We've a utility that needs a power transformer for its outdoor substations: 115 kV delta in, 34.5 kV star out with an earthed neutral (Dyn1), 40 MVA, 60 Hz. About 60 a year. They want no fans or pumps, and a winding rise within 65 K. It has to correct the 34.5 kV side while loaded, plus and minus 10% in 32 steps, by itself, from the control room, or by one person when the supply is out. Impedance 7 to 10%, impulse levels 550 and 200 kV.

Each one goes on an existing concrete pad: 6.2 m wide, 7 m long, 6 m high to the top terminal, 100 t with oil. Outdoor air runs from -20 to 40 C. The oil round the windings must never meet outside air, and it's filled on site under full vacuum. The station's switch stands on the right and has its own 34.5 kV arresters, so we protect only the 115 kV side. Along the rear 3 m of the tank's right side, nothing may stick out more than 0.4 m. No live phase metal below 3.6 m. Line terminals are NEMA four-hole pads and earths NEMA two-hole pads, both at 44.45 mm pitch. Station cables come up out of the pad at the front, with 240/120 V AC and 125 V DC. A leaking cooler must come off without draining the tank, and the main control cabinet's doors must open past a right angle and stay there in wind.

We're a plate shop with a winding hall. Our tinning bath is short, and anything that needs shot-peening goes out.

The designer's answer:

**What 40 MVA asks for**

40 MVA is 201 A at 115 kV and 669 A at 34.5 kV; inside the delta each winding carries 116 A. Full vacuum puts 0.1 N/mm² on every wall. The other loads are a through fault, and heat that I estimate at 160 kW, to be tested.

**Turns that make the steps come out**

A step of 0.625% is one turn in 160, so the low-voltage winding gets 160 turns at 19,919 / 160 = 124.5 V each. The high-voltage winding gets 924: 924 / 160 = 5.775, against 5.774 wanted. A three-limb core of 0.275 m² net then works at 124.5 / (4.44 x 60 x 0.275) = 1.70 T.

The 55 mm gap between the two windings sets the impedance. With 107,000 ampere-turns, coils 75 and 95 mm thick and about 1,400 mm high, the leakage formula gives about 8.7% on the middle tap.

The core is sheared grain-oriented strip, stacked in steps. The windings are paper-covered copper, with pressboard cylinders between them. Four screws press each limb's coils with 75 kN apiece. That comes back through two lock plates: 150 kN on (130 - 60.5) x 15 mm is 144 MPa, in structural steel; lifting adds a third.

**Where to change taps**

Taps on the delta would carry only 116 A, but the switch would sit at 115 kV and switch 719 V a step. At the star's neutral end it carries 669 A, yet the whole regulating winding spans only 2.1 kV. I take the neutral end.

Without a reversing switch, 32 steps need 33 contacts. At the 56 mm spacing that 18 contacts have on a 160 mm radius, 33 would need 294 mm and a much larger compartment. So 17 regulating turns are used twice, once adding and once opposing.

The contacts arc, so they have their own 430 litres of oil in a compartment on the front wall, behind a 25 mm glass-laminate barrier with 60 feed-throughs. Tungsten-copper rings and tips take the arc.

**A step that cannot stop halfway**

A motor geared straight to the selector could lose its supply between two contacts. Instead, it winds a spring over an eccentric, and the spring throws an 18-slot Geneva wheel by 20 degrees. Over 30 mm the spring goes from 1,170 to 3,350 N and stores 68 J. A step takes about 30 J, or 52 with the reversing switch; the throw in cold oil is to be tested. The torque peaks a little past halfway, where 2,630 N x 15 mm x sin 110° asks 37 N m of a gear motor rated at 70.

The spring is loaded on every step, so it is chrome-silicon wire and goes out for peening. A crank drives the same shaft through 3:1 bevels: 37 / 3 / 0.15 m is about 82 N at the handle, before friction.

**Keeping air off the oil**

Between -20 and 100 C the oil level moves 270 mm, over 2 m³. A conservator with a bladder would need a drum of that size above the turrets, among the 115 kV bushings and arresters. A nitrogen space under the cover needs only a slightly taller tank, a cylinder and a regulator. I accept the cylinder changes.

**Walls against vacuum**

A plain wall 3.7 m high would need about 50 mm of plate. I use 18 mm S355 with three box stiffeners, 380 x 270 x 15, along each long side. The lowest carries 97.5 N/mm; over 4,690 mm that is 268 kN m, or about 137 MPa with the wall's help.

The end walls are folded at the corners, so the seams lie 250 mm away from them. The cover is 20 mm plate on four braces, with a stainless strip where the 669 A conductors pass, because mild steel round them would heat.

**Cooling with little room on the right**

Four tall radiators a side would run into the stretch that must stay clear. Seven stand on the left at 570 pitch, but alone they would have to shed 240 W/m². One more at the front right and two shorter ones at the rear left bring the area to 870 m², or 184 W/m². Each hangs on two valves welded to the tank or, for the last one, to its manifolds. With both shut, eight bolts release it.

**High voltage on a short cover**

Upright bushings at 1,620 pitch would leave 1,435 between their heads. Leaning the outer two 13 degrees outward spreads the terminals to about 1,970, close to the arresters' 2,040, so the jumpers run nearly straight. The arresters stand on a beam at the left.

The neutral comes down as copper bar to an earth pad. Its 2,695 mm upright is too long for our tin bath and stays bare.

**Made at sixty a year**

That volume doesn't pay for press tools. Plate is laser- or plasma-cut, folded on the brake and welded; sections are sawn. Sealing faces are milled after welding, so their blanks carry 1 or 2 mm extra. The tap changer's case is welded, stress-relieved and machined by itself before it joins the tank.

Radiators, valves, bushings, arresters, current transformers, gear motor, damper, gauges and control gear are bought.

**Order of assembly**

Weld the tank, then weld the changer's case and the empty cabinets onto it. Stack the lower yoke and limbs, lower the coils over them, close the top yoke, press, braze the leads and dry. Lower the whole over two locating pins. Build the tap changer, weld the core's top stays, then weld on the cover. The motor drive and control gear, bushings, gauges, doors and radiators follow, then vacuum and oil.

**Check against the brief**

- Ratio and vector group: met by the turns above, and by a delta on H1-H3, H2-H1 and H3-H2, which puts X1 30° behind H1. The 40 MVA rating hangs on the temperature test.
- Regulation: met, 16 steps of 0.625% each way.
- Automatic and remote control: provided, to be tested. Hand stepping: about 82 N plus friction, to be tested; the motor's brake must be released first. The half-wound spring would then throw the crank back at anyone who lets go, so the shaft up to the tap changer must still get a two-way no-back clutch before release; its drag adds to the 82 N.
- Impedance: met by calculation on the middle tap, 8.7%. It shifts toward the end taps, where it is to be tested.
- Impulse levels: the bushings are rated 550 and 200 kV; the whole is to be tested. Each 115 kV phase has its arrester.
- Through fault: not shown for the windings and their clamping; the radial and axial forces have to be calculated before release.
- Winding rise of 65 K: to be tested; there are no fans or pumps.
- Pad: met, 5.52 m wide, 6.08 m long and 5.43 m high, within 6.2, 7 and 6 m.
- Mass: estimated at 80 to 90 t with oil; under 100 t either way, to be weighed.
- Oil sealed from air: met for the main tank. The changer's oil breathes through silica gel.
- Cold: at -20 C the oil barely reaches the upper radiator ports, so the tall radiators circulate poorly until it warms to about 10 C. A cold start at full load has to be worked out.
- Vacuum: to be tested. The stiffeners bear 137 MPa; braces, corner knees and base are estimated at up to 205 MPa, and the walls' foot, the worst place, at 260 MPa.
- Right side: met; the stiffeners stand out 270 mm, and the radiator ends 3.79 m from the rear. The rigging cheeks reach 397 mm of the 400 allowed, and must be jigged to stay within it.
- Live phase metal: met, the lowest at 4.31 m against 3.6.
- Terminals, earths, cable entry and supplies: met, with NEMA four- and two-hole pads at 44.45 mm, ducts up from the pad at the front, 240/120 V AC and 125 V DC.
- Cooler removal: the valves and bolts are there, but the valve discs are drawn with 0.25 mm of play all round and no seal. A valve that shuts tight must be specified.
- Doors: met at 110 degrees; the clamped stays are to be tested in wind. They hold by a wing screw's friction alone, so a catch must be added at the open end.
- Sixty a year: suits the processes; shop hours not costed.

Two more weak spots are mine. The bracing of the oil leads against fault forces hasn't been worked out. A lead that shifts in a through fault can arc and burst the tank, so before release these forces have to be calculated, and racks or cleats added wherever the leads would give way. The model doesn't yet have the no-back clutch, tight-shutting radiator valves, the door catches or these added racks and cleats. And the welded cover must be cut open for any repair that can't be done through the two manholes.

design.py (build123d, millimetres) builds the pieces and their assembly, and ends with product, the parts list, where each made piece names the folder of its shop programs. Its other words: bodies: what moves as one, the first standing still; joins: how the copies of a body hold; joints: a tree, each at 0 in the pose drawn; stops: copies that meet at the end of a range; loops: pins that close a linkage; couples: gears, screws, belts and cables; followers: pushed along until they touch; springs: their two ends; order: each copy with the way it comes from, and how far; show: about six seconds of the product at work; stands: false if it is held, hung or bolted down; mounted: what a wall, door or bench holds; pushed: stays until it is moved on; yearly: how many are made in a year; spec: the ratings, loads, sizes and flows of such a product; drives: what moves each axis; tools: tool points with their payload; unit: two parts of one bought reducer or screw; harnesses: wires and cables with their ends, holds and runs, cut to length; fills: oil, gas, sand, potting or vacuum in a vessel, not drawn. Part 1 of 12:

FILE: design.py
"""Three-phase oil-immersed substation transformer, 40 MVA, 115 / 34.5 kV, with on-load tap changer.

y = 0 is the outside of the tank's front end wall, x = 0 its centre line, z = 0 the pad.
"""
from functools import cache
from itertools import pairwise
from math import acos, asin, atan, cos, degrees, pi, radians, sin, sqrt, tan
from types import SimpleNamespace as Sizes

from build123d import *


RIGHT, LEFT, BACK, FRONT, UP, DOWN = (1, 0, 0), (-1, 0, 0), (0, 1, 0), (0, -1, 0), (0, 0, 1), (0, 0, -1)
BOTH = (-1, 1)
GASKET_SHEET, GASKET = 4, 3  # nitrile sheet, free and as squeezed
SQUEEZE = (GASKET_SHEET - GASKET) / 2
GASKET_W, GROOVE_W = 12, 19  # flanges close metal to metal over a gasket in a groove
CLEAR = {3: 3.2, 4: 4.5, 5: 5.5, 6: 6.6, 8: 9, 10: 11, 12: 13.5, 16: 18, 20: 22, 24: 26, 30: 33, 36: 39, 42: 45}  # clearance holes
HEXAGON = {5: (8, 3.5, 4.7), 6: (10, 4, 5.2), 8: (13, 5.3, 6.8), 10: (16, 6.4, 8.4), 12: (18, 7.5, 10.8), 16: (24, 10, 14.8), 20: (30, 12.5, 18),
           24: (36, 15, 21.5), 30: (46, 18.7, 25.6), 36: (55, 22.5, 31), 42: (65, 26, 34)}  # ISO 4017 and 4032: across flats, head, nut
LOCK_NUT_H = {8: 9.2, 16: 19.6}  # ISO 7040
NEMA_PITCH, NEMA_HOLE, EARTH_THREAD = 44.45, 14.3, (12.7, 1.954)  # NEMA CC 1 terminal and earth pads; 1/2-13 UNC
NPT_2, NPT_1, NPT_PITCH = 60.3, 33.4, 2.209  # 2 and 1 inch pipe threads
LEAD_IN, SPIGOT_L, SPIGOT_STEP = 1, 8, 8  # a spigot centres each boss in its hole

# Tank
TANK_X, TANK_L, WALL = 915, 4690, 18  # half width, length
MID_Y = TANK_L / 2
CORE_Y, LIMB_PITCH = 2480, 1350
LIMB_YS = [CORE_Y + k * LIMB_PITCH for k in (-1, 0, 1)]
CORNER_R, SEAM = 45, 250  # folded corners, seams set back from them
BASE_W, BASE_H, BASE_T, BASE_X, BASE_END, ANCHOR_D, ANCHOR_IN = 160, 50, 10, 1020, 130, 24, 40
BASE_YS = (BASE_END, *[CORE_Y + k * LIMB_PITCH / 2 for k in range(-2, 3)], TANK_L - BASE_END)  # the five under the core
FLOOR_T, FLOOR_LIP, PLATE_R = 25, 25, 25
FLOOR_Z = BASE_H + FLOOR_T
RIM_Z, RIM_T, RIM_W, RIM_OUT = 3770, 20, 90, 60
COVER_Z, COVER_T, COVER_OUT = RIM_Z + RIM_T, 20, 45
TOP_Z = COVER_Z + COVER_T
WALL_H = RIM_Z - FLOOR_Z
BRACE_YS, BRACE_H, BRACE_T, BRACE_X = (1060, 1950, TANK_L - 1950, TANK_L - 1060), 150, 25, 870  # under the cover
BRACE_TIP, BRACE_TAPER, SCALLOP_D, SCALLOP_X = 40, 200, 50, 600  # the scallops let the gas pass
STIFF_ZS, STIFF_H, STIFF_DEEP, STIFF_T, STIFF_BEND, STIFF_Y = (1155, 2025, 2895), 380, 270, 15, 2.4, 60  # the bends' radius in thicknesses
STIFF_LS = {-1: 4335, 1: TANK_L - 2 * STIFF_Y}  # on the left they stop at the short radiators
VENT_D, VENT_UP = 10, 25  # in each stiffener's caps
WALL_SEAM_Z = sum(STIFF_ZS[1:]) / 2  # the long walls are two plates each, butt-welded in the open between two stiffeners
END_STIFF_DEEP, END_STIFF_T, CAP_T = 100, 10, 10
FRONT_STIFF_X, FRONT_STIFF_L, FRONT_STIFF_ZS = -850, 550, (2000, 3025)
REAR_STIFF_X, REAR_STIFF_L = -600, 1450
RIB_ZS, RIB_W, RIB_DEEP, RIB_T, RIB_X = (750, 1420, 2090, 3030), 200, 75, 10, 850  # inside the front wall
KNEE = Sizes(across=420, along=600, t=30, toe=30, snipe=60, port=180)  # inside the rear left corner, clear of the radiator's port
KNEE_ZS = [z + side * (STIFF_H - STIFF_T) / 2 for z in STIFF_ZS for side in BOTH]  # in line with the stiffeners' webs
JACK_Z, JACK_OUT, JACK_L, JACK_T, JACK_END = 435, 190, 320, 40, 215
JACK_YS = (JACK_END, TANK_L - JACK_END)
GUSSET_T, GUSSET_IN, GUSSET_NOSE, GUSSET_FOOT, HAUL_D, HAUL_AT = 15, 15, 60, 85, 40, (85, -130)
GUSSET_YS = (GUSSET_IN - JACK_L / 2, JACK_L / 2 - GUSSET_IN - GUSSET_T)
UPRIGHT_RIB = Sizes(y=3300, z=150, out=85, t=30, toe=20, snipe=90)  # on the left wall, up to the lowest stiffener
LUG_YS, LUG_Z, LUG_T = (920, TANK_L - 920), STIFF_ZS[-1] + STIFF_H / 2, 30  # lifting lugs, from the top stiffener to the rim
LUG_OUT, LUG_H, LUG_TOE, LUG_RISE, LUG_R, LUG_EYE, LUG_EYE_AT = 190, RIM_Z - LUG_Z, 120, 505, 80, 75, (105, 590)
RIGGING_YS, RIGGING_Z, RIGGING_T = (110, TANK_L - 110), 3130, 20
RIGGING = Sizes(outline=((0, 0), (115, 0), (265, 590), (150, 590), (60, 260), (0, 200)), eye=36, eyes=((55, 60), (115, 240), (160, 410)))
CHEEK = Sizes(outline=((235, 350), (365, 350), (400, 600), (235, 600)), r=20, eye=40, eyes=((330, 555), (290, 440)))
EARTH_PAD_X, EARTH_PAD_Z, EARTH_PAD, EARTH_PAD_T, NEUTRAL_PAD_AT = 830, 200, (50, 90), 20, (560, 115)
BOSS_2, BOSS_1, WELL_BOSS, DRAIN_BOSS = (80, 40), (50, 30), (40, 25), (80, 120)  # outside, length
WELL_THREAD, WELL_PITCH, WELL_SEAL = 22.2, 1.814, (32, 2)  # 7/8-14 UNF, sealed by a captive ring of soft copper under the shoulder
DRAIN_AT, FILTER_AT, RELAY_AT, LEVEL_AT = (590, 200), (-740, 3440), (815, 3590), (-525, 3490)  # x and z on the front wall
DRAIN_BORE = 50  # the drain valve sweeps 191 as it is screwed in, and has 200 to the stand's arm and the pad
WELLS_AT = ((-305, 3365), (-410, 3385), (-780, 2675))
GAS_AT, GAS_FLANGE = (565, 90), (80, 8)  # the nitrogen tube climbs the front wall

# Radiators
PANEL_W, PANEL_T, PANEL_PITCH, PANELS, PANEL_SHEET = 520, 11, 45, 34, 1
RADIATOR_Z, RADIATOR_H, RADIATOR_PITCH = 780, 2700, 570
SHORT_W, SHORT_Z, SHORT_H, SHORT_YS = 380, 950, 2050, (4555, 4985)
LEFT_YS = [MID_Y + k * RADIATOR_PITCH for k in range(-3, 4)]
RIGHT_YS = LEFT_YS[:1]
HEADER_D, HEADER_BORE, FLANGE_W, FLANGE_T, FLANGE_CIRCLE = 88.9, 80.9, 150, 20, 160  # DN 80 radiator flange, four holes of 18
VALVE_NECK, VALVE_FOOT, VALVE_T, FLANGE_R, FIRST_PANEL_X = 90, (110, 12), 40, 12, 1250
WALL_PORT = 76  # a radiator's two valves are set on the wall in one jig, and may lie 6 off their ports
VALVE_SEAL, VALVE_GROOVE = (95, 5), (6.8, 4)  # O-ring: bore and cord; its groove: width and depth
VALVE = Sizes(disc=8, spindle=14, foot=55, gland=(36, 18), dog=6, lever=(70, 24, 6))
SEAT_X = TANK_X + VALVE_NECK + VALVE_T
TIE_PITCH, TIE_W, TIE_T = 510, 16, 5
MANIFOLD_W, MANIFOLD_WALL, MANIFOLD_X, MANIFOLD_L, MANIFOLD_PORT = 160, 8, -775, 400, 100  # feeds the last radiator

# Cover
HV_X, HV_SPACING, HV_LEAN = -515, 1620, 13
TURRET_D, TURRET_WALL, TURRET_L, TURRET_PORT, TURRET_RING_D, TURRET_RING_T = 406.4, 8, 157, 380, 460, 38
RING_T = 24  # pads and manhole rings, faced after welding
LV_X, LV_PITCH, LV_TURRET_D, LV_TURRET_L, LV_RING_D = 715, 910, 194, 110, 280
LV_YS = [MID_Y + k * LV_PITCH for k in (-2, -1, 0, 1)]  # neutral, then the three phases
INSERT_W, INSERT_OVER, INSERT_R = 300, 170, 100  # a non-magnetic strip in the cover carries their pads and turrets
HV_CT, LV_CT = Sizes(d=340, bore=190, h=90, circle=290), Sizes(d=300, bore=120, h=90, circle=260)
CT_THREAD_L, HV_THREAD_L = 15, 30  # blind, so that no gas gets out
MANHOLES, MANHOLE_D, MANHOLE_BORE, MANHOLE_CIRCLE, MANHOLE_BOLTS, MANHOLE_LID_T = ((60, 1500), (60, TANK_L - 1500)), 600, 480, 550, 12, 12
MANHOLE_SEAL, MANHOLE_EYE = 510, Sizes(w=60, t=10, eye=32, z=35)
RELIEF_AT, RELIEF_BORE, RELIEF_BOLTS = (250, 4200), 110, 6
COVER_LUG_X, COVER_LUG_W, COVER_LUG_T, COVER_LUG_EYE = 280, 110, 20, 45
CT_BOX_AT, CT_BOX, CT_PLUG = (335, 450), (255, 300, 215), (100, 30)  # its gas-tight plug reaches through the cover
CT_LEAD_Z, CT_LEAD_XS, CORE_LEAD_X = 3720, (-250, 480), 400  # the leads under the cover pass through its braces
COVER_PAD_AT, LUG_PALM = (-620, 40), 6  # the arresters' earth lead ends on a pad; a lug lies under each bolt of a bare pad
ARRESTER_X, ARRESTER_PITCH, ARRESTER_CIRCLE, SEAT_D, SEAT_T = -1645, 2040, 170, 210, 15
ARM_YS, BEAM_W, BEAM_OVER, BEAM_Z = (1200, TANK_L - 1200), 100, 110, 3920
ARM = Sizes(out=790, tip=60, knee=350, slope=30, shoulder=270, t=16)  # a web that deepens toward the wall, under the rim
ARM_FLANGE, BEAM_SEAT = Sizes(w=80, t=10, r=20, short=15), Sizes(w=260, length=180, t=15, r=10, inward=50)
PEDESTAL_W, PEDESTAL_L, BEAM_WALL, SEAT_VENT = 80, 150, 5, 20
ARM_TOP = BEAM_Z - BEAM_W / 2 - BEAM_SEAT.t

# Condenser bushings to IEEE C57.19.01, bought whole: z = 0 under the flange. Their earth sleeves reach the coldest oil: it stands at 3455 at -20 C, 3555 at 25 C and 3725 at 100 C.
# At 25 C the nitrogen above it has 8% of its volume.
HV = Sizes(flange=440, circle=350, bolts=6, bolt=16, bolt_l=45, flange_t=22, neck=85, hole=186, seal=260, sleeve=170, pocket=570, tail=256, tip=100, core=124,
           length=1016, body=180, shed=300, sheds=13, head=185, glass=70, stem=36, pitch=4, cap=(80, 27))
LV = Sizes(flange=270, circle=235, bolts=4, bolt=12, bolt_l=40, flange_t=17, neck=40, hole=110, seal=165, sleeve=100, pocket=520, tail=156, tip=76, core=62,
           length=326, body=100, shed=175, sheds=7, head=165, glass=60, stem=30, pitch=3.5, cap=(63, 11.5))
SEAT_H, SEAT_CONE, GLASS_IN, GLASS_WALL, STUD_L, SHED_END = 22, 10, 5, 10, 53, 8
DOME_H, DOME_RIM, DOME_SLOPE = 36, 14, 30
NECK_FOOT, NECK_TOP, TAIL_LAND = 25, 12, 30  # the flange's neck beyond the porcelain; the straight part of the oil end
SHIELD_H, SHIELD_OVER, SHIELD_EDGE = 95, 10, 10
LUG_WELL, LEAD_SCREW = Sizes(d=56, deep=22, tapped=26), Sizes(d=16, length=18, washer=(39, 12))  # the lead's lug is bolted into a well in the shield
NPT_QUARTER = (13.7, 1.411)
FILL_PLUG, TEST_TAP = Sizes(d=14, inset=42, out=3), Sizes(cap=17, length=18)  # in the dome, and in the flange's neck
BARREL_D, BARREL_L, BARREL_BORE_L, PAD_W, PAD_T, PAD_R, PAD_NECK, NEUTRAL_PAD_UP = 60, 62, 54, 80, 16, 8, 5, 130
HV_ARRESTER = Sizes(length=1035, body=125, shed=230, sheds=19)
ARRESTER_FOOT_T = 15
BAR_W, BAR_T, BAR_R, BAR_X, BAR_Y, BAR_LOW_Z, BAR_WASHER = 75, 10, 15, 925, -250, 3260, (29, 13, 3)  # neutral earth bar
SPUR = Sizes(x=1000, knee=-470, slope=22, length=335, end=20)  # bends down over the tap changer's front edge, and takes the station's neutral
DROP_X, DROP_Y, LINK_Y, LINK_Z = 1400, -40, -130, 640  # the bar goes down beside the tap changer and behind the drive cabinet
BAR_FOOT = Sizes(x=815, y=-650, z=285, w=60, pad=730, room=15)  # its angle under the drive cabinet, back to an earth pad
STANDOFF_X, STANDOFF_Z, STANDOFF_L, STANDOFF_LUG = 1120, 1600, 70, (70, 10)

# Core and coils, all: 124.5 V a turn, 1.70 T in 0.275 m2; 160, 924 and 17 turns
WINDOW_H, STEP_LAP, LAMINATION = 1750, 8, 0.27
PACKETS = ((600, 78), (560, 133), (520, 168), (460, 207), (400, 236), (330, 262), (250, 283), (160, 299))  # strip width, half stack
CORE_W, CORE_X = PACKETS[0][0], PACKETS[-1][1]
FOOT_X, FOOT_W, FOOT_T, FOOT_PAD_T = 700, 250, 40, 25
FOOT_STEPS = Sizes(w=120, play=1)  # a pad on each foot has a step under every packet of the yoke
LOCATOR_X, LOCATOR_D, LOCATOR_L, LOCATOR_CONE, LOCATOR_TIP = 600, 80, 45, 40, 40
LOCATOR_HOLE, LOCATOR_SLOT = 84, 104  # the middle foot drops over two pins, by a hole and a slot
FOOT_Z = FLOOR_Z + FOOT_T
YOKE_Z = FOOT_Z + FOOT_PAD_T + CORE_W / 2
YOKE_SPAN = WINDOW_H + CORE_W
TOP_YOKE_Z = YOKE_Z + YOKE_SPAN
LOCK_W, LOCK_T, LOCK_OVER = 130, 15, 100
# Each pin lies in both walls of an upper clamp. 150 kN bear with 190 MPa on the lock plate's hole and leave 145 beside it; a third more when lifted
LOCK_PIN_D, LOCK_PIN_BACK, LOCK_PIN_HEAD, LOCK_HOLE = 60, 1, (72, 10), 60.5
CLAMP_W, CLAMP_T, CLAMP_Y, LOWER_CLAMP_H, UPPER_CLAMP_H = 200, 16, 2070, 500, 300  # hollow sections to EN 10210
CLAMP_X = CORE_X + LOCK_T
LOWER_CLAMP_TOP, UPPER_CLAMP_Z, UPPER_CLAMP_TOP = FOOT_Z + LOWER_CLAMP_H, TOP_YOKE_Z - UPPER_CLAMP_H / 2, TOP_YOKE_Z + UPPER_CLAMP_H / 2
CLAMP_BOARD, SLING_D, SLING_Y, SOCKET_HOLE = (1190, 200), 70, 1890, 85
TIE_ROD_D, TIE_ROD_Y, TIE_ROD_L = 42, 1705, 1130
SCREW_X, SCREW_Y, SCREW_L, CUP_D, CUP_H, CUP_FLOOR, CUP_BORE, CUP_SEAT = CLAMP_X + CLAMP_W / 2, 260, 200, 90, 30, 18, 37, 5  # 75 kN a screw
BRIDGE_YS, BRIDGE_W, BRIDGE_T, BRIDGE_R, BRIDGE_X, BRIDGE_PAD_L = [CORE_Y + side * LIMB_PITCH / 2 for side in BOTH], 120, 15, 30, 310, 400
BRIDGE_H = (CORE_W - UPPER_CLAMP_H) / 2 + FOOT_PAD_T
BRIDGE_TOP = UPPER_CLAMP_TOP + BRIDGE_H + BRIDGE_T
TOP_STAY = Sizes(w=130, t=30, length=520)  # pushed against the end walls and welded; they earth the frame, and hold it at 1 g across and 3 g along
EARTH_STRAP = Sizes(w=40, t=1, r=3, tuck=100, y=100)  # earths the core at one place only
EARTH_POST = Sizes(d=32, h=40, thread=10, stud=12, tapped=15)  # keeps the strap off the frame, so that the core can be tested from the cover
COIL_BORE, COIL_D, COIL_H, CYLINDER_T, DUCT = 644, 1280, 1450, 6, 12
LV_COIL = Sizes(inner=680, outer=830, h=COIL_H, discs=40, duct=6, turns=160, strand=(14, 2.5), strands=8, volts=19919, amps=669)
STATIC_RING = Sizes(t=20, r=8, gap=40)
ANGLE_RING = Sizes(t=4, r=8, leg=70, rise=30, notch=50)  # caps each end of the high-voltage winding; its spacers let the oil out
WRAP_OVER, WRAP_GROOVE = 40, (12, 44)  # the wrap between the two windings runs past them into the end rings
HV_END = ANGLE_RING.rise + STATIC_RING.t
HV_COIL = Sizes(inner=940, outer=1130, h=COIL_H - 2 * HV_END, discs=66, duct=5, turns=924, strand=(14, 1.8), strands=2, volts=115000, amps=116)
TAP_COIL = Sizes(inner=1232, outer=1264, h=1000, discs=17, duct=20, turns=17, strand=(18, 2.5), strands=6, volts=2116, amps=669)
WRAP_BORE, BARRIER_BORE, OUTER_BORE = LV_COIL.outer + 2 * DUCT, HV_COIL.inner - 2 * (DUCT + CYLINDER_T), TAP_COIL.inner - 2 * CYLINDER_T
STICKS, STICK_W, SPACER_W, OIL_GROOVE, WEDGE_PLAY = 16, 20, 40, (60, 30), 0.2
SUPPORT_H, SUPPORT_W, SUPPORT_L, PRESS_RING_T, END_RING_T = 130, 110, 720, 80, 60
PRESS_RING_Z = LOWER_CLAMP_TOP + SUPPORT_H
COIL_Z = PRESS_RING_Z + PRESS_RING_T + END_RING_T
TAP_COIL_UP = (COIL_H - TAP_COIL.h) / 2
COIL_TOP = COIL_Z + COIL_H + END_RING_T + PRESS_RING_T

LV_EXIT_X, LV_EXIT_D, LEAD_NOTCH = (LV_COIL.inner + LV_COIL.outer) / 4, 50, (100, 90)  # the inner winding's ends leave through the rings
RACK_YS, RACK_T, RACK_XS, RACK_ARM, RACK_R = [y - LIMB_PITCH / 2 for y in LIMB_YS], 50, (370, 660, 855), 80, 12
LEAD_RAIL, LEAD_RAIL_SUNK, LEAD_RAIL_OVER = (80, 60), 25, 70
HV_LEAD_X, LV_LEAD_X, DELTA_X, DELTA_ZS = 770, 600, 600, (700, 1610)
BUNDLE_X, BUNDLE_PITCH, BUNDLE_LANE_Y, BUNDLE_TOP = 690, 26, 335, 2860
STAR_X, STAR_Y = 820, 180
LEAD_CLEAT = Sizes(z=2190, t=40, half=330, inner=545, outer=855, r=12)  # holds a coil's upright leads under their bends
PHASE_BARRIER = Sizes(x=700, low=780, high=2450, t=6, r=40, ties=(1150, 1900), hole=10, pitch=40)  # the long delta link is tied to it

# Tap changer compartment: switch chamber in oil, expansion chamber above it, dry gear chamber at the right
TC_X0, TC_X1, TC_Z0, TC_Z1, TC_DEEP, TC_WALL = -40, 1245, 2180, 3090, 590, 8
TC_BACK_T, TC_FACE_T, SWITCH_LID_T, GEAR_LID_T, TC_ROOF_T, TC_EAVES, TC_BEND_R = 24, 24, 12, 10, 10, 50, 12
TC_THREAD_L, TC_FACING = 20, 1  # blind, so that no oil creeps along the bolts; what is faced off after welding
WINDOW_GROOVE, WINDOW_GASKET = (3, 19), (6, 16)  # from the edge of an oil-tight window
LID_HANDLE, LID_LUG = Sizes(x=770, z=2545, d=12, out=50, span=120, r=24), Sizes(z=2960, t=12, out=65, h=70, r=25, eye=28, eye_out=36)
TC_FLOOR, TC_TOP = TC_Z0 + TC_WALL, TC_Z1 + TC_ROOF_T
PARTITION_X, PARTITION_T, DECK_Z = 922, 10, 2922
SWITCH_WINDOW, GEAR_WINDOW = (45, 870, 2232, 2878, 5), (985, 1205, 2232, 3040, 5)  # left, right, bottom, top, corner radius
SWITCH_LID, GEAR_LID = (-15, 925, 2182, 3082), (935, 1245, 2182, 3082)
SWITCH_BOLT_LINE, GEAR_BOLT_LINE = (18, 897, 2205, 2905), (960, 1226, 2205, 3060)
LEAD_WINDOW, BARRIER, BARRIER_T = (75, 725, 2268, 2862, 30), (20, 780, 2213, 2917), 25
BARRIER_ROOM = 8  # round the barrier in the tank's wall
TAP_LEAD, LV_LEAD, HV_LEAD = 21, 26, 24  # over their paper
TAP_SOCKET, LV_SOCKET = 19, 24  # for the bare strands of 185 and 300 mm2, 17.7 and 22.5 across
LEAD_COLUMNS, TAP_ROWS, REVERSER_ROW, COMMON_ROW = (-70, -26), (-200, -150, -100, -50, 50, 100, 150, 200), 250, 300  # from each board and the shaft
FEED_THROUGH = Sizes(thread=30, pitch=2, flange=(38, 4), hexagon=12, palm=(27, 40), flat=3, screw=12, lug=5)  # solid copper, one to each lead
TC_RELIEF_AT, TC_GAUGE_AT, TC_RELAY_AT, TC_VALVE_AT = (600, -430), (-460, 2985), (-300, 2636), (-250, 2260)
TC_DRAIN_AT, BREATHER_AT = (790, -380), (1000, -500)

# Selector switch, all: 16 taps and two neutral contacts, run through twice
SELECTOR_Y, SELECTOR_Z, CONTACTS, CONTACT_R = -320, 2515, 18, 160
STEP = 360 / CONTACTS
BOARD_XS, BOARD_T, BOARD_W, BOARD_Z0, BOARD_Z1 = (190, 440, 690), 20, 490, 2238, 2872
LUG_Y, BOARD_BOLT_IN, BOARD_LUG_T, BOARD_LUG_EAR, BOARD_LUG_WEB = 205, 22, 15, 36, 30
CONTACT_D, CONTACT_H, STUD_D, STUD_PITCH, CONTACT_NOSE = 28, 25, 20, 1.5, (16, 11)  # one piece of copper from the lead to the running face: 2.1 A/mm2 in its stem
ARCING_RING = Sizes(d=30, flats=27, ramp=5, lip=6)  # tungsten-copper; it is the contact's nut, and is renewed from the front
COLLECTOR, COLLECTOR_CIRCLE, COLLECTOR_SOCKET = (60, 170), 100, 18
SHAFT_D, SHAFT_X0, SHAFT_X1, STUB_D, STUB_X0, STUB_PIN_X, PLAY = 50, 165, 850, 30, 803, 826, 0.1
SMALL_PIN, LARGE_PIN, PRESS_FIT = 6, 8, 0.04  # spring pins to ISO 8752; interference in a reamed hole
SPRING_PINS = {"Carrier pin": (LARGE_PIN, 80), "Selector stub pin": (LARGE_PIN, 50), "Selector collar pin": (SMALL_PIN, 50), "Blade pin": (SMALL_PIN, 60),
               "Reversing stub pin": (SMALL_PIN, 32), "Reversing collar pin": (SMALL_PIN, 40), "Driver pin": (SMALL_PIN, 45), "Drive pin": (SMALL_PIN, 32),
               "Contact retainer": (SMALL_PIN, 80), "Blade retainer": (SMALL_PIN, 50), "Worm shaft pin": (LARGE_PIN, 40), "Spindle pin": (SMALL_PIN, 40), "Pinion pin": (4, 24)}
CARRIER_GAP, CARRIER_T, CARRIER_HALF, CARRIER_R = 6, 50, ((40, -40), (40, 50), (55, 80), (55, 145), (36, 186)), 12
# Two fingers, or two blades, share each phase. A through fault of 20 kA peak lifts each of their ends with 37 N, and its spring holds it with 96
FINGER = Sizes(w=15, h=24, root=62, shoulder=142, end=174, nose=4, r=5, spring=116, pin=132, braid=98)  # sizes, and distances from the shaft
ARCING_TIP = Sizes(t=4.5, length=26, ramp=3.3)  # tungsten-copper, on the flank that leaves a contact last
RETAINER_HOLE, RETAINER_OFF, CONTACT_LIFT = 8.5, 0.25, 3  # its pin lies off the middle of the hole: a finger follows a contact by 2.4, and gives way by 1.4
CONTACT_SPRING = Sizes(outer=12, wire=1.5, coils=6, free=33, fitted=23)  # 73 N
BLADE_SPRING = Sizes(outer=12.5, wire=2, coils=7, free=33, fitted=23)  # 196 N, on each finger and each blade
# In a step of 20 degrees the fingers part at 6.3, the leading transition contact makes at 8.4, the trailing one parts at 11.6, and the fingers make at 13.7
TRANSITION_Y, TRANSITION_D, TRANSITION_RAMP, TRANSITION_STEM, TRANSITION_OUT = 18, 13, 4.5, 8, 16
RESISTOR, RESISTOR_AT, RESISTOR_THREAD_L = (36, 70), (32, 105), 20
CONTACT_DROP = 2.5
BRAID_D = 6  # from each finger to its resistor
REVERSER_UP, REVERSER_D, REVERSER_R, REVERSER_SWING, FORK_STUB_D = 235, 32, 62, 60, 20
BLADE_L, BLADE_RAMP = 76, 3  # at mid-throw the blades are 8 clear of both ends of the regulating winding
BLADE_HUB_HALF = ((30, -30), (30, 12), (48, 32), (48, 79))
THROW_R, THROW_D, THROW_L, FORK_L, FORK_T, FORK_WING, FORK_PLAY = 180, 14, 32, 66, 15, 55, 4
LOCK_DISC = Sizes(r=174, t=12, flat=163, play=0.3)  # its rim locks the fork at either end of the throw; its flat frees it as the pin passes
GENEVA_X, GENEVA_T, GENEVA_CENTRES, GENEVA_PIN_D, LOCK_R, HUB_CIRCLE = 975, 15, 245, 12, 28, 66
WHEEL_HUB, WHEEL_PILOT, WHEEL_WINDOWS = (90, 18), (30, 20), (6, 230, 70)  # across and long; number, circle, across
GENEVA_PLAY, BEARING_FLANGE_T, BEARING_L, BEARING_WALL, BEARING_LIP, COLLAR_T = 2, 10, 30, 10, 8, 20
LIP_SEAL, LIP_SEAL_SUNK = (6, 7), 0.5  # radial shaft seals to DIN 3760, 30 x 42 x 7 and 20 x 32 x 7: section and width
DRIVE_X, GEARBOX_W, GEARBOX_FOOT_T, GEARBOX_NECK_X, OUTPUT_D, SQUARE, SHAFT_PORT = 1150, 100, 12, 1090, 25, 25, 72
INPUT_SHOULDER = Sizes(d=44, low=-30, high=-20)  # locates the input shaft in its housing
SOCKET_ZS, SOCKET_END, NEUTRAL_HEAD_T = (54, 26), 4.5, 6  # the leads lie in two planes behind each board
COMMON_HEAD, LINK = Sizes(d=36, socket=40), Sizes(t=8, w=32, ring=66, bore=38, r=6)

# Spring store, all. The motor winds the eccentric up to its dead centre, and the spring throws the selector over in the other half turn
DRIVER_D, DRIVER_T, DRIVER_BUSH, END_WASHER, OUTPUT_THREAD_L = 110, 35, (32, 20), (30, 10.5, 2.5), 24  # bush: outside, length
LOST_MOTION = Sizes(angle=180, play=1, deep=12)  # the slots in which a pin runs free
STORE_PIN, WINDING_PIN = Sizes(d=12, r=26), Sizes(d=10, r=22)  # the eccentric drives the Geneva driver; the winding disc drives the eccentric
ECCENTRIC = Sizes(throw=15, length=34, shoulder=(78, 12), fit=0.02, play=0.05, end_play=0.2)
ROLLER = Sizes(bore=70, race=82.8, d=110, w=20)  # ball bearing 6014
DOG_L, DOG_OUT = 26, 10  # both pins
WINDING_DISC, WINDING_HUB = (76, 16), (45, 13)  # across and long
STORE_SPRING = Sizes(outer=62, wire=9, coils=6, free=141, fitted=125)  # 1170 to 3350 N, 68 J; a step takes 30 J, and 52 with the reversing switch
TAPPET = Sizes(nose=(40, 20), collar=(62, 8), spigot=(43, 10), stem=16, thread=36, slack=2, length=210)
GUIDE = Sizes(w=70, t=30, h=115, seat=24, bolts=40)
BRAKE_POST, BRAKE_SHOE = Sizes(w=80, t=60, h=105, bore=20.25, gap=39, bolts=30, side=15), (20, 60)
BRAKE_SPRING = Sizes(outer=18, wire=2, coils=6, free=47, fitted=30)  # 110 N: it stops the coasting driver, and holds it between two steps
DAMPER = Sizes(thread=25, pitch=1.5, length=138, rod=14, rod_l=80, button=(20, 12), gap=4)  # sets the speed of the throw, and takes what the step leaves over
POST_THREAD_L, VENT_PIPE, VENT_PIPE_AT = 30, 12, (-570, 3065)

# Cabinets: x, y, z of the front left bottom corner of the frame; width, depth, height
CONTROL = Sizes(x=-1325, y=-827, z=540, w=2050, d=607, h=1365)
NITROGEN = Sizes(x=-2155, y=-207, z=90, w=560, d=307, h=1500)
DRIVE = Sizes(x=820, y=-597, z=860, w=620, d=397, h=800)
SKIN, FRAME_T, FRAME_W, MULLION_W, DRIP, LEDGE = 2.5, 3, 50, 76, 32, 200
DOOR_DEEP, DOOR_INSET, HINGE_INSET, DOOR_GAP, DOOR_SWING = 20, 12, 25, 6, 110
DOOR_OFF, SEAL_T, SEAL_OUT, SEAL_IN = 4, 6, 3, 12  # the door's rim squeezes its foam seal by a third
HINGE_D, HINGE_L, HINGE_OFF, HINGE_END, HINGE_DOG = 20, 60, 13, 170, 25
HINGE_LEAF = Sizes(t=3, back=42, screw=28, pitch=36, thread=5)  # screwed to the cabinet's side, behind the frame
HINGE_BAR = Sizes(w=25, t=6, end=20)  # inside the cabinet's side, tapped for the hinges
FILTER_MAT = (130, 140, 8)  # inside the doors
EARTH_STUD = Sizes(thread=6, foot=(16, 4), lugs=3, length=20)  # weld-on, masked for painting
BOND_IN, BOND_BACK, BOND_UP = 150, 130, 340  # a door's two studs, from its hinge and its lower edge: above the filter mats
LOUVRE_L, LOUVRE_W, LOUVRE_H, LOUVRE_PITCH = 100, 18, 8, 42
SIDE_VENT = Sizes(y=-625, z=1845, w=170, h=70, t=1, slot=(130, 24), out=12)  # high in the control cabinet's left side
HANDLE_HOLE, HANDLE_L, CAM_L, CAM_W, CAM_T = 20.4, 140, 60, 26, 5
CAM_RAMP, CAM_RAMP_ANGLE = 2.5, 20  # draws the door onto its seal
LATCH_ROD = Sizes(w=20, t=4, throw=26, bite=18, guide=63, over=2)  # shoot behind the frame at the left door's top and bottom
KEEPER, ROD_GUIDE_D = (40, 30), 16
SHOULDER_SCREW = Sizes(thread=6, length=9, d=8, shoulder=4.2, head=13, t=3, hole=8.3)
DOOR_STAY = Sizes(w=25, t=4, lug=(240, 40), post=(320, 70), over=4)  # from the hinge's pin: along the door, and back
STAY_LUG, STAY_POST, POST_TAPPED = (30, 10), (25, 70), 20
WING_SCREW = Sizes(thread=8, length=16, collar=16, neck=10, span=39, h=20, t=3)  # DIN 316
PLATE_RIVET, RIVET_IN = 3, 8
RATING_PLATE, GAS_PLATE, SMALL_PLATE, PLATE_T = (435, 685), (320, 435), (120, 145), 1
RATING_PLATE_AT, GAS_PLATE_AT, DRIVE_PLATE_AT, LID_PLATE_AT = (-1040, 1285), (-1934, 1040), (1088, 1464), (1106, 2417)
GAS_WINDOW, DRIVE_WINDOW = (-1992, 1412, 205, 150, 74), (1288, 1460, 178, 238, 55)  # x, z, width, height, corner radius
WINDOW_SEAL_W, WINDOW_SEAL_T, PANE_T = 20, 5, 4
GLAZING = Sizes(groove=7, lip=3, back=8)  # the rubber has a groove for the door's sheet and one for the pane
BRACKET_XS, BRACKET_ZS, BRACKET_H, BRACKET_FOOT, BRACKET_T = (-780, 560), (640, 1700), 120, 80, 8  # control cabinet brackets
EYE_INSET, EYE_W, EYE_T, EYE_HOLE, EYE_UP = 350, 70, 10, 40, 45  # lifting eyes of the control cabinet
OUTRIGGER_ZS, OUTRIGGER_H, OUTRIGGER_W, OUTRIGGER_OVER = (180, 1620), 150, 60, 20
OUTRIGGER_TIES = Sizes(d=8, insets=(16, 42), xs=range(-2050, -1000, 200))  # holes for cable ties in its upper flange
STAND_X, STAND_Y, STAND_W, SHELF_Z, SHELF = 820, -560, 60, 445, (750, 1100, -700, -330)
SHELF_T, STAND_WALL, CHANNEL_T, STAND_COLUMN, COLUMN_X = 10, 4, 6, (160, 65), 980
STAY_X, STAY_Z = 850, 1550  # ties the drive cabinet to the tank
CYLINDER_D, CYLINDER_H, CYLINDER_X, STRAP_Z, STRAP_W, STRAP_EAR = 230, 1290, -1810, 1000, 40, 42  # nitrogen cylinder
OUTLET_UP, STAGE_XS, STAGE_D = 30, (-160, -225), 70  # the regulator

# Motor drive
MOTOR_SHELF_Z, MOTOR_SHELF_T, MOTOR_D, MOTOR_L, MOTOR_FLANGE, MOTOR_CIRCLE, MOTOR_SHAFT_D = 1345, 8, 156, 370, 160, 130, 20
MOTOR_SHAFT_L, MOTOR_KEY = 40, (6, 2.8)  # its key 6 x 6 to DIN 6885: width, and depth in the hub
RELEASE_LEVER = Sizes(d=10, out=70, z=-300)  # frees the motor's brake for the hand crank
DIAL_Z, DIAL_D, DIAL_Y, DIAL_RATIO, WORM_TOP = 1475, 150, -560, 40, 1610
PRESSURE_ANGLE, DEDENDUM, ROOT_RADIUS, GEAR_HUB_D, END_PLAY = 20, 1.25, 0.35, 40, 0.5
WORM = Sizes(module=5, d=50, length=56, edge=4, shaft=30, journal=25, backlash=0.5)  # one start, right-handed; it locks itself
WORM_WHEEL = Sizes(t=16, hub=20, spindle=20, sleeve=(26, 21))
LEAD_ANGLE = degrees(asin(WORM.module / WORM.d))
AXIAL_MODULE = WORM.module / cos(radians(LEAD_ANGLE))
WHEEL_D = round(AXIAL_MODULE * DIAL_RATIO)
DIAL_OFFSET = (WORM.d + WHEEL_D) / 2
BEVEL = Sizes(module=2.5, teeth=12, face=13, shift=0.4, backlash=0.2, hub_top=60, pin_z=48, bore=12, hub=24, pin_back=53)  # the hand crank's pair
GEAR_CHEEK = Sizes(y=60, t=10, left=-35, right=175, h=212, top=70, side=160)
WORM_BRIDGE = Sizes(w=50, length=150, t=20, bolts=30, tapped=20, gap=2)  # the worm shaft's shoulder and the drive square run clear of it
SPINDLE_BUSH, HAND_BUSH, SQUARE_SOCKET = 26, (22, 40), 22  # outside of the bushes, and length; the worm shaft's end lies so deep in the drive square
STEP_CAM = Sizes(d=64, low=1, high=17)  # under the bevel wheel; its switch keeps the motor on until the flat comes round again
LIMIT_CAM = Sizes(nose=45, r=10, t=16)  # presses a limit switch on the last step each way
STOP_DOG, STOP_FINGER = Sizes(w=20, t=16, root=45, tip=120, screws=(58, 82)), Sizes(d=10, length=40, reach=28, z=50)  # they meet within half a turn past either end
CAM_SWITCH = Sizes(length=49, t=17.5, h=24, top=38, neck=(12, 16), plunger=9, roller=(12.7, 4), holes=25.4, travel=2)
DIAL_BRACKET = Sizes(w=50, t=3, drop=65, leg=35, screws=(30, 42))
GUARD_D, GUARD_WALL, DRIVE_TUBE_WALL, DRIFT_HOLE = 114.3, 3, 2.5, 10
SQUARE_L, SQUARE_PLAY, DRIVE_END_PLAY = 40, 0.5, 8  # the drive tube hangs loosely on its pin, slides on the lower square, and may lean 8 mm
GUARD_PLUG = Sizes(shank=10.4, length=7, head=16, t=2)
DIAL_T, TICK, TICK_IN, POINTER_Z = 2, (14, 1.5), 12, 6
HAND_Z, HAND_OUT, HAND_SHROUD, HAND_SQUARE, HAND_RATIO, INTERLOCK_IN = 40, 150, (44, 45), 11, 3, 20  # three turns of the crank a tap
HAND_COLLAR_T, HAND_SQUARE_L = 5, 28
HAND_CRANK = Sizes(d=16, reach=200, throw=150, grip=120, r=32, socket=(24, 45), sunk=15, stowed=(940, -300))

# Control gear
PANEL_OFF, PANEL_MARGIN, RAIL_ZS, RAIL_L, MODULE = 20, 90, (1650, 1350, 900), 700, 17.8
GEAR_PANEL_T, PANEL_THREAD = 3, 5
RAIL_H, RAIL_T = 7.5, 1  # DIN rail 35 x 7.5, EN 60715
REGULATOR, REGULATOR_X, REGULATOR_EAR, REGULATOR_EAR_T = (220, 150, 130), -100, 20, 2
# Devices on the rails: which rails, where along them, and width, height and depth
EARTH_TERMINAL = Sizes(rails=[2], xs=[320], size=(12, 60, 50))
ISOLATOR = Sizes(rails=[0], xs=[-280], size=(3 * MODULE, 90, 70))
BREAKERS = Sizes(rails=[0], xs=range(-200, 0, 40), size=(2 * MODULE, 90, 62))
POWER_SUPPLY = Sizes(rails=[0], xs=[150], size=(70, 124, 110))
CONTACTORS = Sizes(rails=[3], xs=[-200, -120], size=(45, 80, 90))
TRIP_RELAYS = Sizes(rails=[1], xs=range(0, 160, 40), size=(2 * MODULE, 80, 75))
DC_BREAKER = Sizes(rails=[1], xs=[200], size=(2 * MODULE, 90, 62))
TERMINAL_STRIPS = Sizes(rails=[2, 4], xs=[0], size=(620, 60, 50))
CABINET_HEATER = Sizes(rails=[3], xs=[250], size=(70, 140, 60))
DRIVE_HEATER = Sizes(rails=[5], xs=[-32], size=(60, 110, 50))
DRIVE_TERMINALS = Sizes(rails=[5], xs=[34], size=(62, 60, 45))
TRUNK_ZS, TRUNK_TOP, TRUNK_W, TRUNK_WALL, TRUNK_SLOT, TRUNK_PITCH = (1500, 1125), 1750, 60, 2, 16, 40  # two ducts across each panel, between two upright ones
TRUNK_SLOT_H, TRUNK_PORT = 44, 40  # the ribs are broken out where a bundle leaves an upright duct
TIE_SLOT, TIE_WEB_PITCH, TIE_SLOTS, TIE_Z = (8, 20), 30, 24, 730  # the cables under the terminals are tied to the webs between a row of slots
COLLAR_H, MAIN_STUD_Z, LAMP, LAMP_Y = 2, 800, (350, 32), -620
BUTTON_PLATE = Sizes(x=1045, y=-480, low=1310, high=1600, t=5, r=8, tab=60)  # in the drive cabinet; its cable is tied to a tab below it
CABLE_TIE_AT, LOOM_TIE_AT = (995, 1230), (1025, 1485)  # on the button plate, each round a web between two slots
BUTTONS_AT, BUTTON_THREAD, BUTTON_L, SHORT_RAIL_AT, SHORT_RAIL_L, RAIL_END = ((920, 1540), (1000, 1540)), 22, 40, (960, 1400), 170, 10

# Conduits, boxes, gauges and valves
CONDUIT_D, CONDUIT_BORE, CONDUIT_GRIP, CONDUIT_BOSS = 42.4, 35.4, 18, (56, 20)  # 1-1/4 inch rigid conduit, NPT
BODY_W, BODY_END, BODY_SIDE = 62, 150, 45  # conduit bodies: width, and the two hubs from the corner
UNION = Sizes(d=52, length=60, nut=60, nut_l=24, out=2)  # closes the upper run, whose two ends are fixed
DUCT_D, DUCT_BORE, DUCTS_AT = 101.6, 90.2, ((-250, -600), (-46, -600))  # open into the cabinet, and stopped with duct seal round their cables
GLAND_HOLE, GAS_GLAND, DRIVE_GLANDS = 25.3, (-110, 1470), ((1240, -480), (1320, -480))  # M25 glands
CONTROL_GLANDS = ((680, 760), (680, 820))  # in the cabinet's back, for the drive's two cables
ALARM_HUB_AT, CONDUIT_THREAD_L, OUTLET_HOLE, OUTLET_NIPPLE = (-2110, 50), 24, 20, (19, 10, 12)  # the nipple: outside, bore and length
SMALL_FLEX, CORD_FLEX, WIDE_FLEX, CT_FLEX = Sizes(bore=10, hole=15), Sizes(bore=14, hole=20), Sizes(bore=17, hole=24), Sizes(bore=26, hole=36)  # liquid-tight conduit, and the hole that grips it
BOX_WALL, BOX_GRIP, BOX_TERMINALS = 3, Sizes(wall=4, nut=10, length=22), (40, 45)  # a box's conduit fittings, and its terminals' height and depth
GAS_TUBE, DRIVE_CABLE, GLAND_BORE = 12, 13, 13.5
SOCKET = Sizes(d=20, out=12)  # the M12 socket of a relay or a relief device
TIE_RAIL = Sizes(h=40, t=4, slot=(30, 12), bar=8, pitch=100, edge=0.3, length=1100, long=3300)  # a slotted strip, welded on edge, that leads are tied to
COVER_RAIL_X, COVER_RAIL_Y, ROOF_RAIL_Y, CORNER_RAIL_X = 430, 1000, -120, -950
JUNCTION_BOX, JUNCTION_AT = (340, 210, 180), (-695, 2975)
MONITOR_BOX, MONITOR_AT = (310, 330, 200), (-615, 1592)
MONITOR_NIPPLE_AT, MONITOR_NIPPLE = (-520, 1690), (40, 30, 10)  # from its back into the cabinet: outside, bore and length
OUTLET_BOX, OUTLETS_AT = (100, 75, 100), ((-985, -745), (-875, -745), (400, -745))
UPPER_RUN = Sizes(x=-1508, y=-185, z=2970, lean=8, drop=1180)
LOWER_RUN = Sizes(x=-1550, y=-130, z=2255, lean=14, drop=790)
CORNER_BODY_X = -1090
MONITOR_RUNS, MONITOR_RUN_X = ((-690, 1100), (-500, 1190)), -1380  # y and z of each corner
MONITOR_END_YS = (-85, -165)  # staggered, so that the second end body turns clear of the first
RISER_AT, RISER_TOP, RISER_BOX = (-470, -255), 3040, (70, 280, 70)
PROBE_BOX, PROBE_BOX_AT, CONNECTOR_L = (80, 70, 55), (-790, 2150), 36
GAUGE_D, GAUGE_FACE_Z, THREAD_IN, FLOAT = 170, 48, 18, Sizes(d=50, length=90, arm=200, rise=25, rod=6)  # the float
DRAIN_VALVE, SMALL_VALVE = Sizes(thread=NPT_2, length=300, rise=170, wheel=150), Sizes(thread=NPT_1, length=150, rise=120, wheel=90)


# ---------------------------------------------------------------- features that the pieces share
ADD, CUT, KEEP = Mode.ADD, Mode.SUBTRACT, Mode.INTERSECT


def rect(u0, u1, v0, v1, r=0):
    """A rectangle, with corners of radius r."""
    with BuildSketch() as s:
        with Locations(((u0 + u1) / 2, (v0 + v1) / 2)):
            Rectangle(abs(u1 - u0), abs(v1 - v0))
        if r:
            fillet(s.vertices(), r)
    return s.sketch


def outline(points, r=0):
    """A polygon, with corners of radius r."""
    with BuildSketch() as s:
        Polygon(*points, align=None)
        if r:
            fillet(s.vertices(), r)
    return s.sketch


def folded(path, t, r):
    """The section of a sheet t thick whose middle follows path, with inside radius r at each bend."""
    corners = [Vector(*p) for p in path]
    ways = [(b - a).normalized() for a, b in zip(corners, corners[1:])]
    normals = [Vector(-w.Y, w.X) for w in ways]
    mitres = [(a + b) * (t / 2 / (1 + a.dot(b))) for a, b in zip(normals[:1] + normals, normals + normals[-1:])]
    rim = [c + m for c, m in zip(corners, mitres)] + [c - m for c, m in zip(corners, mitres)][::-1]
    with BuildSketch() as s:
        Polygon(*[(p.X, p.Y) for p in rim], align=None)
        for corner, mitre, a, b in zip(corners[1:], mitres[1:], ways, ways[1:]):
            inward = mitre if a.cross(b).Z > 0 else -mitre
            fillet(s.vertices().sort_by_distance(corner + inward)[0], r)
            fillet(s.vertices().sort_by_distance(corner - inward)[0], r + t)
    return s.sketch


def channel(w, h, t):
    """A channel section: its back, w wide, on v = 0."""
    return outline([(-w / 2, 0), (w / 2, 0), (w / 2, h), (w / 2 - t, h), (w / 2 - t, t), (t - w / 2, t), (t - w / 2, h), (-w / 2, h)])


def hexagon(across_flats):
    with BuildSketch() as s:
        RegularPolygon(across_flats / 2, 6, major_radius=False)
    return s.sketch


def prism(sketch, axis, a, b, mode=ADD):
    """Extrudes a sketch from a to b along an axis. Its u and v are y and z for "x", x and z for "y", x and y for "z"."""
    plane, way = {"x": (Plane.YZ.offset(a), RIGHT), "y": (Plane.XZ.offset(-a), BACK), "z": (Plane.XY.offset(a), UP)}[axis]
    extrude(plane.location * sketch, amount=b - a, dir=way, mode=mode)


def block(x0, x1, y0, y1, z0, z1, mode=ADD):
    prism(rect(x0, x1, y0, y1), "z", z0, z1, mode)


def rounds(d, axis, a, b, places=((0, 0),), mode=ADD):
    with BuildSketch() as s:
        with Locations(*places):
            Circle(d / 2)
    prism(s.sketch, axis, a, b, mode)


def holes(d, axis, a, b, places=((0, 0),)):
    rounds(d, axis, a, b, places, CUT)


def turned(profile, r=0, mode=ADD):
    """Revolves a profile of (radius, z) about z."""
    revolve(Plane.XZ.location * outline(profile, r), Axis.Z, mode=mode)

def face_groove(d, z, width=GROOVE_W, depth=GASKET):
    """A seal's groove of mean diameter d, in the face at z."""
    turned([((d + a * width) / 2, z - b * depth) for a, b in ((-1, 0), (-1, 1), (1, 1), (1, 0))], mode=CUT)


def ring(outer, inner, t, hole=0, places=()):
    """A flat ring, disc or tube on z = 0, with a pattern of holes."""
    with BuildPart() as p:
        rounds(outer, "z", 0, t)
        if inner:
            holes(inner, "z", 0, t)
        if hole:
            holes(hole, "z", 0, t, places)
    return p.part


def plate(sketch, axis, t, hole=0, places=()):
    """A flat piece or a length of section, from 0 to t along the axis, with a pattern of holes."""
    with BuildPart() as p:
        prism(sketch, axis, 0, t)
        if hole:
            holes(hole, axis, 0, t, places)
    return p.part


def box_tube(w, h, wall, axis, length):
    with BuildPart() as p:
        prism(rect(-w / 2, w / 2, -h / 2, h / 2, 2 * wall), axis, 0, length)
        prism(rect(wall - w / 2, w / 2 - wall, wall - h / 2, h / 2 - wall, wall), axis, 0, length, CUT)
    return p.part


def polar(r, angle, centre=(0, 0)):
    return centre[0] + r * cos(radians(angle)), centre[1] + r * sin(radians(angle))


def circle_of(n, d, start=0):
    return [polar(d / 2, start + 360 * k / n) for k in range(n)]


def corners_of(w, h, centre=(0, 0)):
    return [(centre[0] + a * w / 2, centre[1] + b * h / 2) for a in BOTH for b in BOTH]


def spread(a, b, n):
    return [a + (b - a) * k / (n - 1) for k in range(n)]


def sector(r, start, end):
    return outline([(0, 0), *[polar(r, a) for a in spread(start, end, 4)]])


def border(u0, u1, v0, v1, nu, nv):
    """Bolt places round a rectangle, nu and nv to a side."""
    return [(u, v) for u in spread(u0, u1, nu) for v in (v0, v1)] + [(u, v) for u in (u0, u1) for v in spread(v0, v1, nv)[1:-1]]


def facing(way, x=0, y=0, z=0, x_dir=None):
    """The place of a piece whose own z points that way."""
    return Plane((x, y, z), x_dir=x_dir or (BACK if way[0] else RIGHT), z_dir=way).location


def raised(places, *levels):
    """Places so far along the z of each of these."""
    return [place * Pos(0, 0, z) for place in places for z in levels]


def pattern(places, points, z):
    """A pattern of places at height z in each of these."""
    return [place * Pos(*at, z) for place in places for at in points]


def spot(place, x=0, y=0, z=0):
    """A point of a placed piece, in the product's frame."""
    return tuple(round(v, 2) for v in (place * Pos(x, y, z)).position)


# ---------------------------------------------------------------- standard parts
@cache
def make_bolt(d, length):
    with BuildPart() as p:
        prism(hexagon(HEXAGON[d][0]), "z", 0, HEXAGON[d][1])
        rounds(d, "z", -length, 0)
    return p.part


@cache
def make_nut(d, height=None):
    with BuildPart() as p:
        prism(hexagon(HEXAGON[d][0]), "z", 0, height or HEXAGON[d][2])
        holes(d, "z", 0, 2 * d)
    return p.part


@cache
def make_cap_screw(d, length):
    with BuildPart() as p:
        rounds(1.5 * d, "z", 0, d)
        rounds(d, "z", -length, 0)
        prism(hexagon(round(0.8 * d)), "z", d / 2, d, CUT)
    return p.part


@cache
def make_pan_screw(d, length):
    with BuildPart() as p:
        turned([(0, -length), (d / 2, -length), (d / 2, 0), (0.95 * d, 0), (0.95 * d, 0.34 * d), (0.57 * d, 0.74 * d), (0, 0.74 * d)])
    return p.part


@cache
def make_shoulder_screw():
    """z = 0 is the end of its shoulder."""
    s = SHOULDER_SCREW
    with BuildPart() as p:
        rounds(s.thread, "z", -s.length, 0)
        rounds(s.d, "z", 0, s.shoulder)
        rounds(s.head, "z", s.shoulder, s.shoulder + s.t)
        block(-s.head, s.head, -0.8, 0.8, s.shoulder + s.t / 2, s.shoulder + s.t, CUT)
    return p.part


@cache
def make_wing_screw():
    s = WING_SCREW
    with BuildPart() as p:
        turned([(0, -s.length), (s.thread / 2, -s.length), (s.thread / 2, 0), (s.collar / 2, 0), (0.4 * s.collar, s.neck), (0, s.neck)])
        for side in BOTH:
            prism(outline([(side * u, v) for u, v in ((s.t, s.t), (s.collar / 2, s.t), (s.span / 2, s.neck), (s.span / 2, s.h), (s.span / 3, s.h), (s.t, s.neck))], 1), "y", -s.t / 2, s.t / 2)
    return p.part


@cache
def make_rivet(d, grip):
    with BuildPart() as p:
        turned([(0, 0.6 * d), (d / 2, 0.6 * d), (0.88 * d, 0), (d / 2, 0), (d / 2, -grip), (0.88 * d, -grip), (d / 2, -grip - 0.6 * d), (0, -grip - 0.6 * d)])
    return p.part


@cache
def make_dowel(d, length):
    with BuildPart() as p:
        rounds(d, "z", 0, length)
        chamfer(p.edges().filter_by(GeomType.CIRCLE), d / 10)
    return p.part


@cache
def make_threaded_rod(d, length):
    with BuildPart() as p:
        rounds(d, "z", -length, 0)
    return p.part


@cache
def make_washer(outer, inner, t):
    return ring(outer, inner, t)


@cache
def make_bush(bore, outer, length):
    return ring(outer + PRESS_FIT, bore, length)


@cache
def make_o_ring(bore, cord):
    with BuildPart() as p:
        Torus((bore + cord) / 2, cord / 2)
    return p.part


@cache
def make_spring_pin(d, length):
    with BuildPart() as p:
        add(ring(d, 0.6 * d, length))
        block(0, d, -d / 20, d / 20, 0, length, CUT)
    return p.part


def make_lip_seal(d):
    section, width = LIP_SEAL
    r = d / 2
    with BuildPart() as p:
        turned([(r + section, 0), (r + section, -width), (r + section - 1.5, -width), (r + section - 1.5, -1.5), (r + 2.5, -1.5), (r + 2, 1 - width), (r, 1 - width),
                (r, 2 - width), (r + 0.8, 0)])
    return p.part


def coil_spring(spring):
    return ring(spring.outer, spring.outer - 2 * spring.wire, spring.fitted)


# ---------------------------------------------------------------- tank
def on_side(side, y, z, out=0):
    """A place on the left (-1) or right (1) wall, with x pointing outward."""
    return Pos(side * (TANK_X + out), y, z) * Rot(0, 0, 90 - 90 * side)


def on_front(at, out=0):
    """A place on the front wall, with z pointing outward and y up."""
    return facing(FRONT, at[0], -out, at[1])


TALL = [(-1, y) for y in LEFT_YS] + [(1, y) for y in RIGHT_YS]
PORTS = [(side, y, RADIATOR_Z + up) for side, y in TALL for up in (0, RADIATOR_H)] + [(-1, y, SHORT_Z + up) for y in SHORT_YS for up in (0, SHORT_H)]
SIDE_PORTS, CORNER_PORTS, MANIFOLD_PORTS = PORTS[:-4], PORTS[-4:-2], PORTS[-2:]
SEATS = [facing((side, 0, 0), side * SEAT_X, y, z) for side, y, z in PORTS]
SPINDLES = [seat * facing(RIGHT, z=-VALVE_T / 2, x_dir=DOWN) for seat in SEATS]
FLANGE_HOLES = circle_of(4, FLANGE_CIRCLE, 45)


@cache
def make_base_channel():
    with BuildPart() as p:
        prism(channel(BASE_W, BASE_H, BASE_T), "x", -BASE_X, BASE_X)
        holes(ANCHOR_D, "z", 0, BASE_T, [(side * (BASE_X - ANCHOR_IN), 0) for side in BOTH])
    return p.part


def make_tank_floor():
    return plate(rect(-TANK_X - FLOOR_LIP, TANK_X + FLOOR_LIP, -FLOOR_LIP, TANK_L + FLOOR_LIP, PLATE_R), "z", FLOOR_T)


def end_wall_section():
    x = TANK_X - WALL / 2
    return folded([(-x, SEAM), (-x, WALL / 2), (x, WALL / 2), (x, SEAM)], WALL, CORNER_R)


def make_front_wall():
    (x0, x1, z0, z1), room = BARRIER, BARRIER_ROOM
    with BuildPart() as p:
        prism(end_wall_section(), "z", 0, WALL_H)
        prism(rect(x0 - room, x1 + room, z0 - room - FLOOR_Z, z1 + room - FLOOR_Z, 2 * room), "y", 0, WALL, CUT)  # for the barrier board
        for size, places in ((BOSS_2, (DRAIN_AT, RELAY_AT, LEVEL_AT)), (BOSS_1, [FILTER_AT]), (WELL_BOSS, WELLS_AT)):
            holes(spigot(size), "y", 0, WALL, [(x, z - FLOOR_Z) for x, z in places])
    return p.part


def make_rear_wall():
    with BuildPart() as p:
        prism(end_wall_section(), "z", 0, WALL_H)
        holes(MANIFOLD_PORT, "y", 0, WALL, [(-MANIFOLD_X, z - FLOOR_Z) for _, _, z in MANIFOLD_PORTS])
        holes(WALL_PORT, "x", TANK_X - WALL, TANK_X, [(TANK_L - y, z - FLOOR_Z) for _, y, z in CORNER_PORTS])
    return p.part


def side_wall(side, low, high):
    ports = [(y, z - low) for s, y, z in SIDE_PORTS if s == side and low < z < high]
    return plate(rect(SEAM, TANK_L - SEAM, 0, high - low), "x", WALL, WALL_PORT, ports)


def make_left_wall():
    return side_wall(-1, FLOOR_Z, WALL_SEAM_Z)


def make_left_upper_wall():
    return side_wall(-1, WALL_SEAM_Z, RIM_Z)


def make_right_wall():
    return side_wall(1, FLOOR_Z, WALL_SEAM_Z)


def make_right_upper_wall():
    return side_wall(1, WALL_SEAM_Z, RIM_Z)


@cache
def make_front_rib():
    with BuildPart() as p:
        prism(channel(RIB_W, RIB_DEEP, RIB_T), "x", -RIB_X, RIB_X)
    return p.part


@cache
def make_corner_knee():
    k = KNEE
    return plate(outline([(k.snipe, 0), (k.across, 0), (k.across, k.toe), (k.toe, k.along), (0, k.along), (0, k.port), (k.snipe, k.port - k.snipe)]), "z", k.t)


@cache
def make_side_rim():
    return plate(rect(RIM_OUT - RIM_W, RIM_OUT, -MID_Y - RIM_OUT, MID_Y + RIM_OUT), "z", RIM_T)


@cache
def make_end_rim():
    x = TANK_X + RIM_OUT - RIM_W
    return plate(rect(-x, x, 0, RIM_W), "z", RIM_T)


def stiffener_section(deep, t):
    u, v = deep - t / 2, (STIFF_H - t) / 2
    return folded([(0, -v), (u, -v), (u, v), (0, v)], t, STIFF_BEND * t)
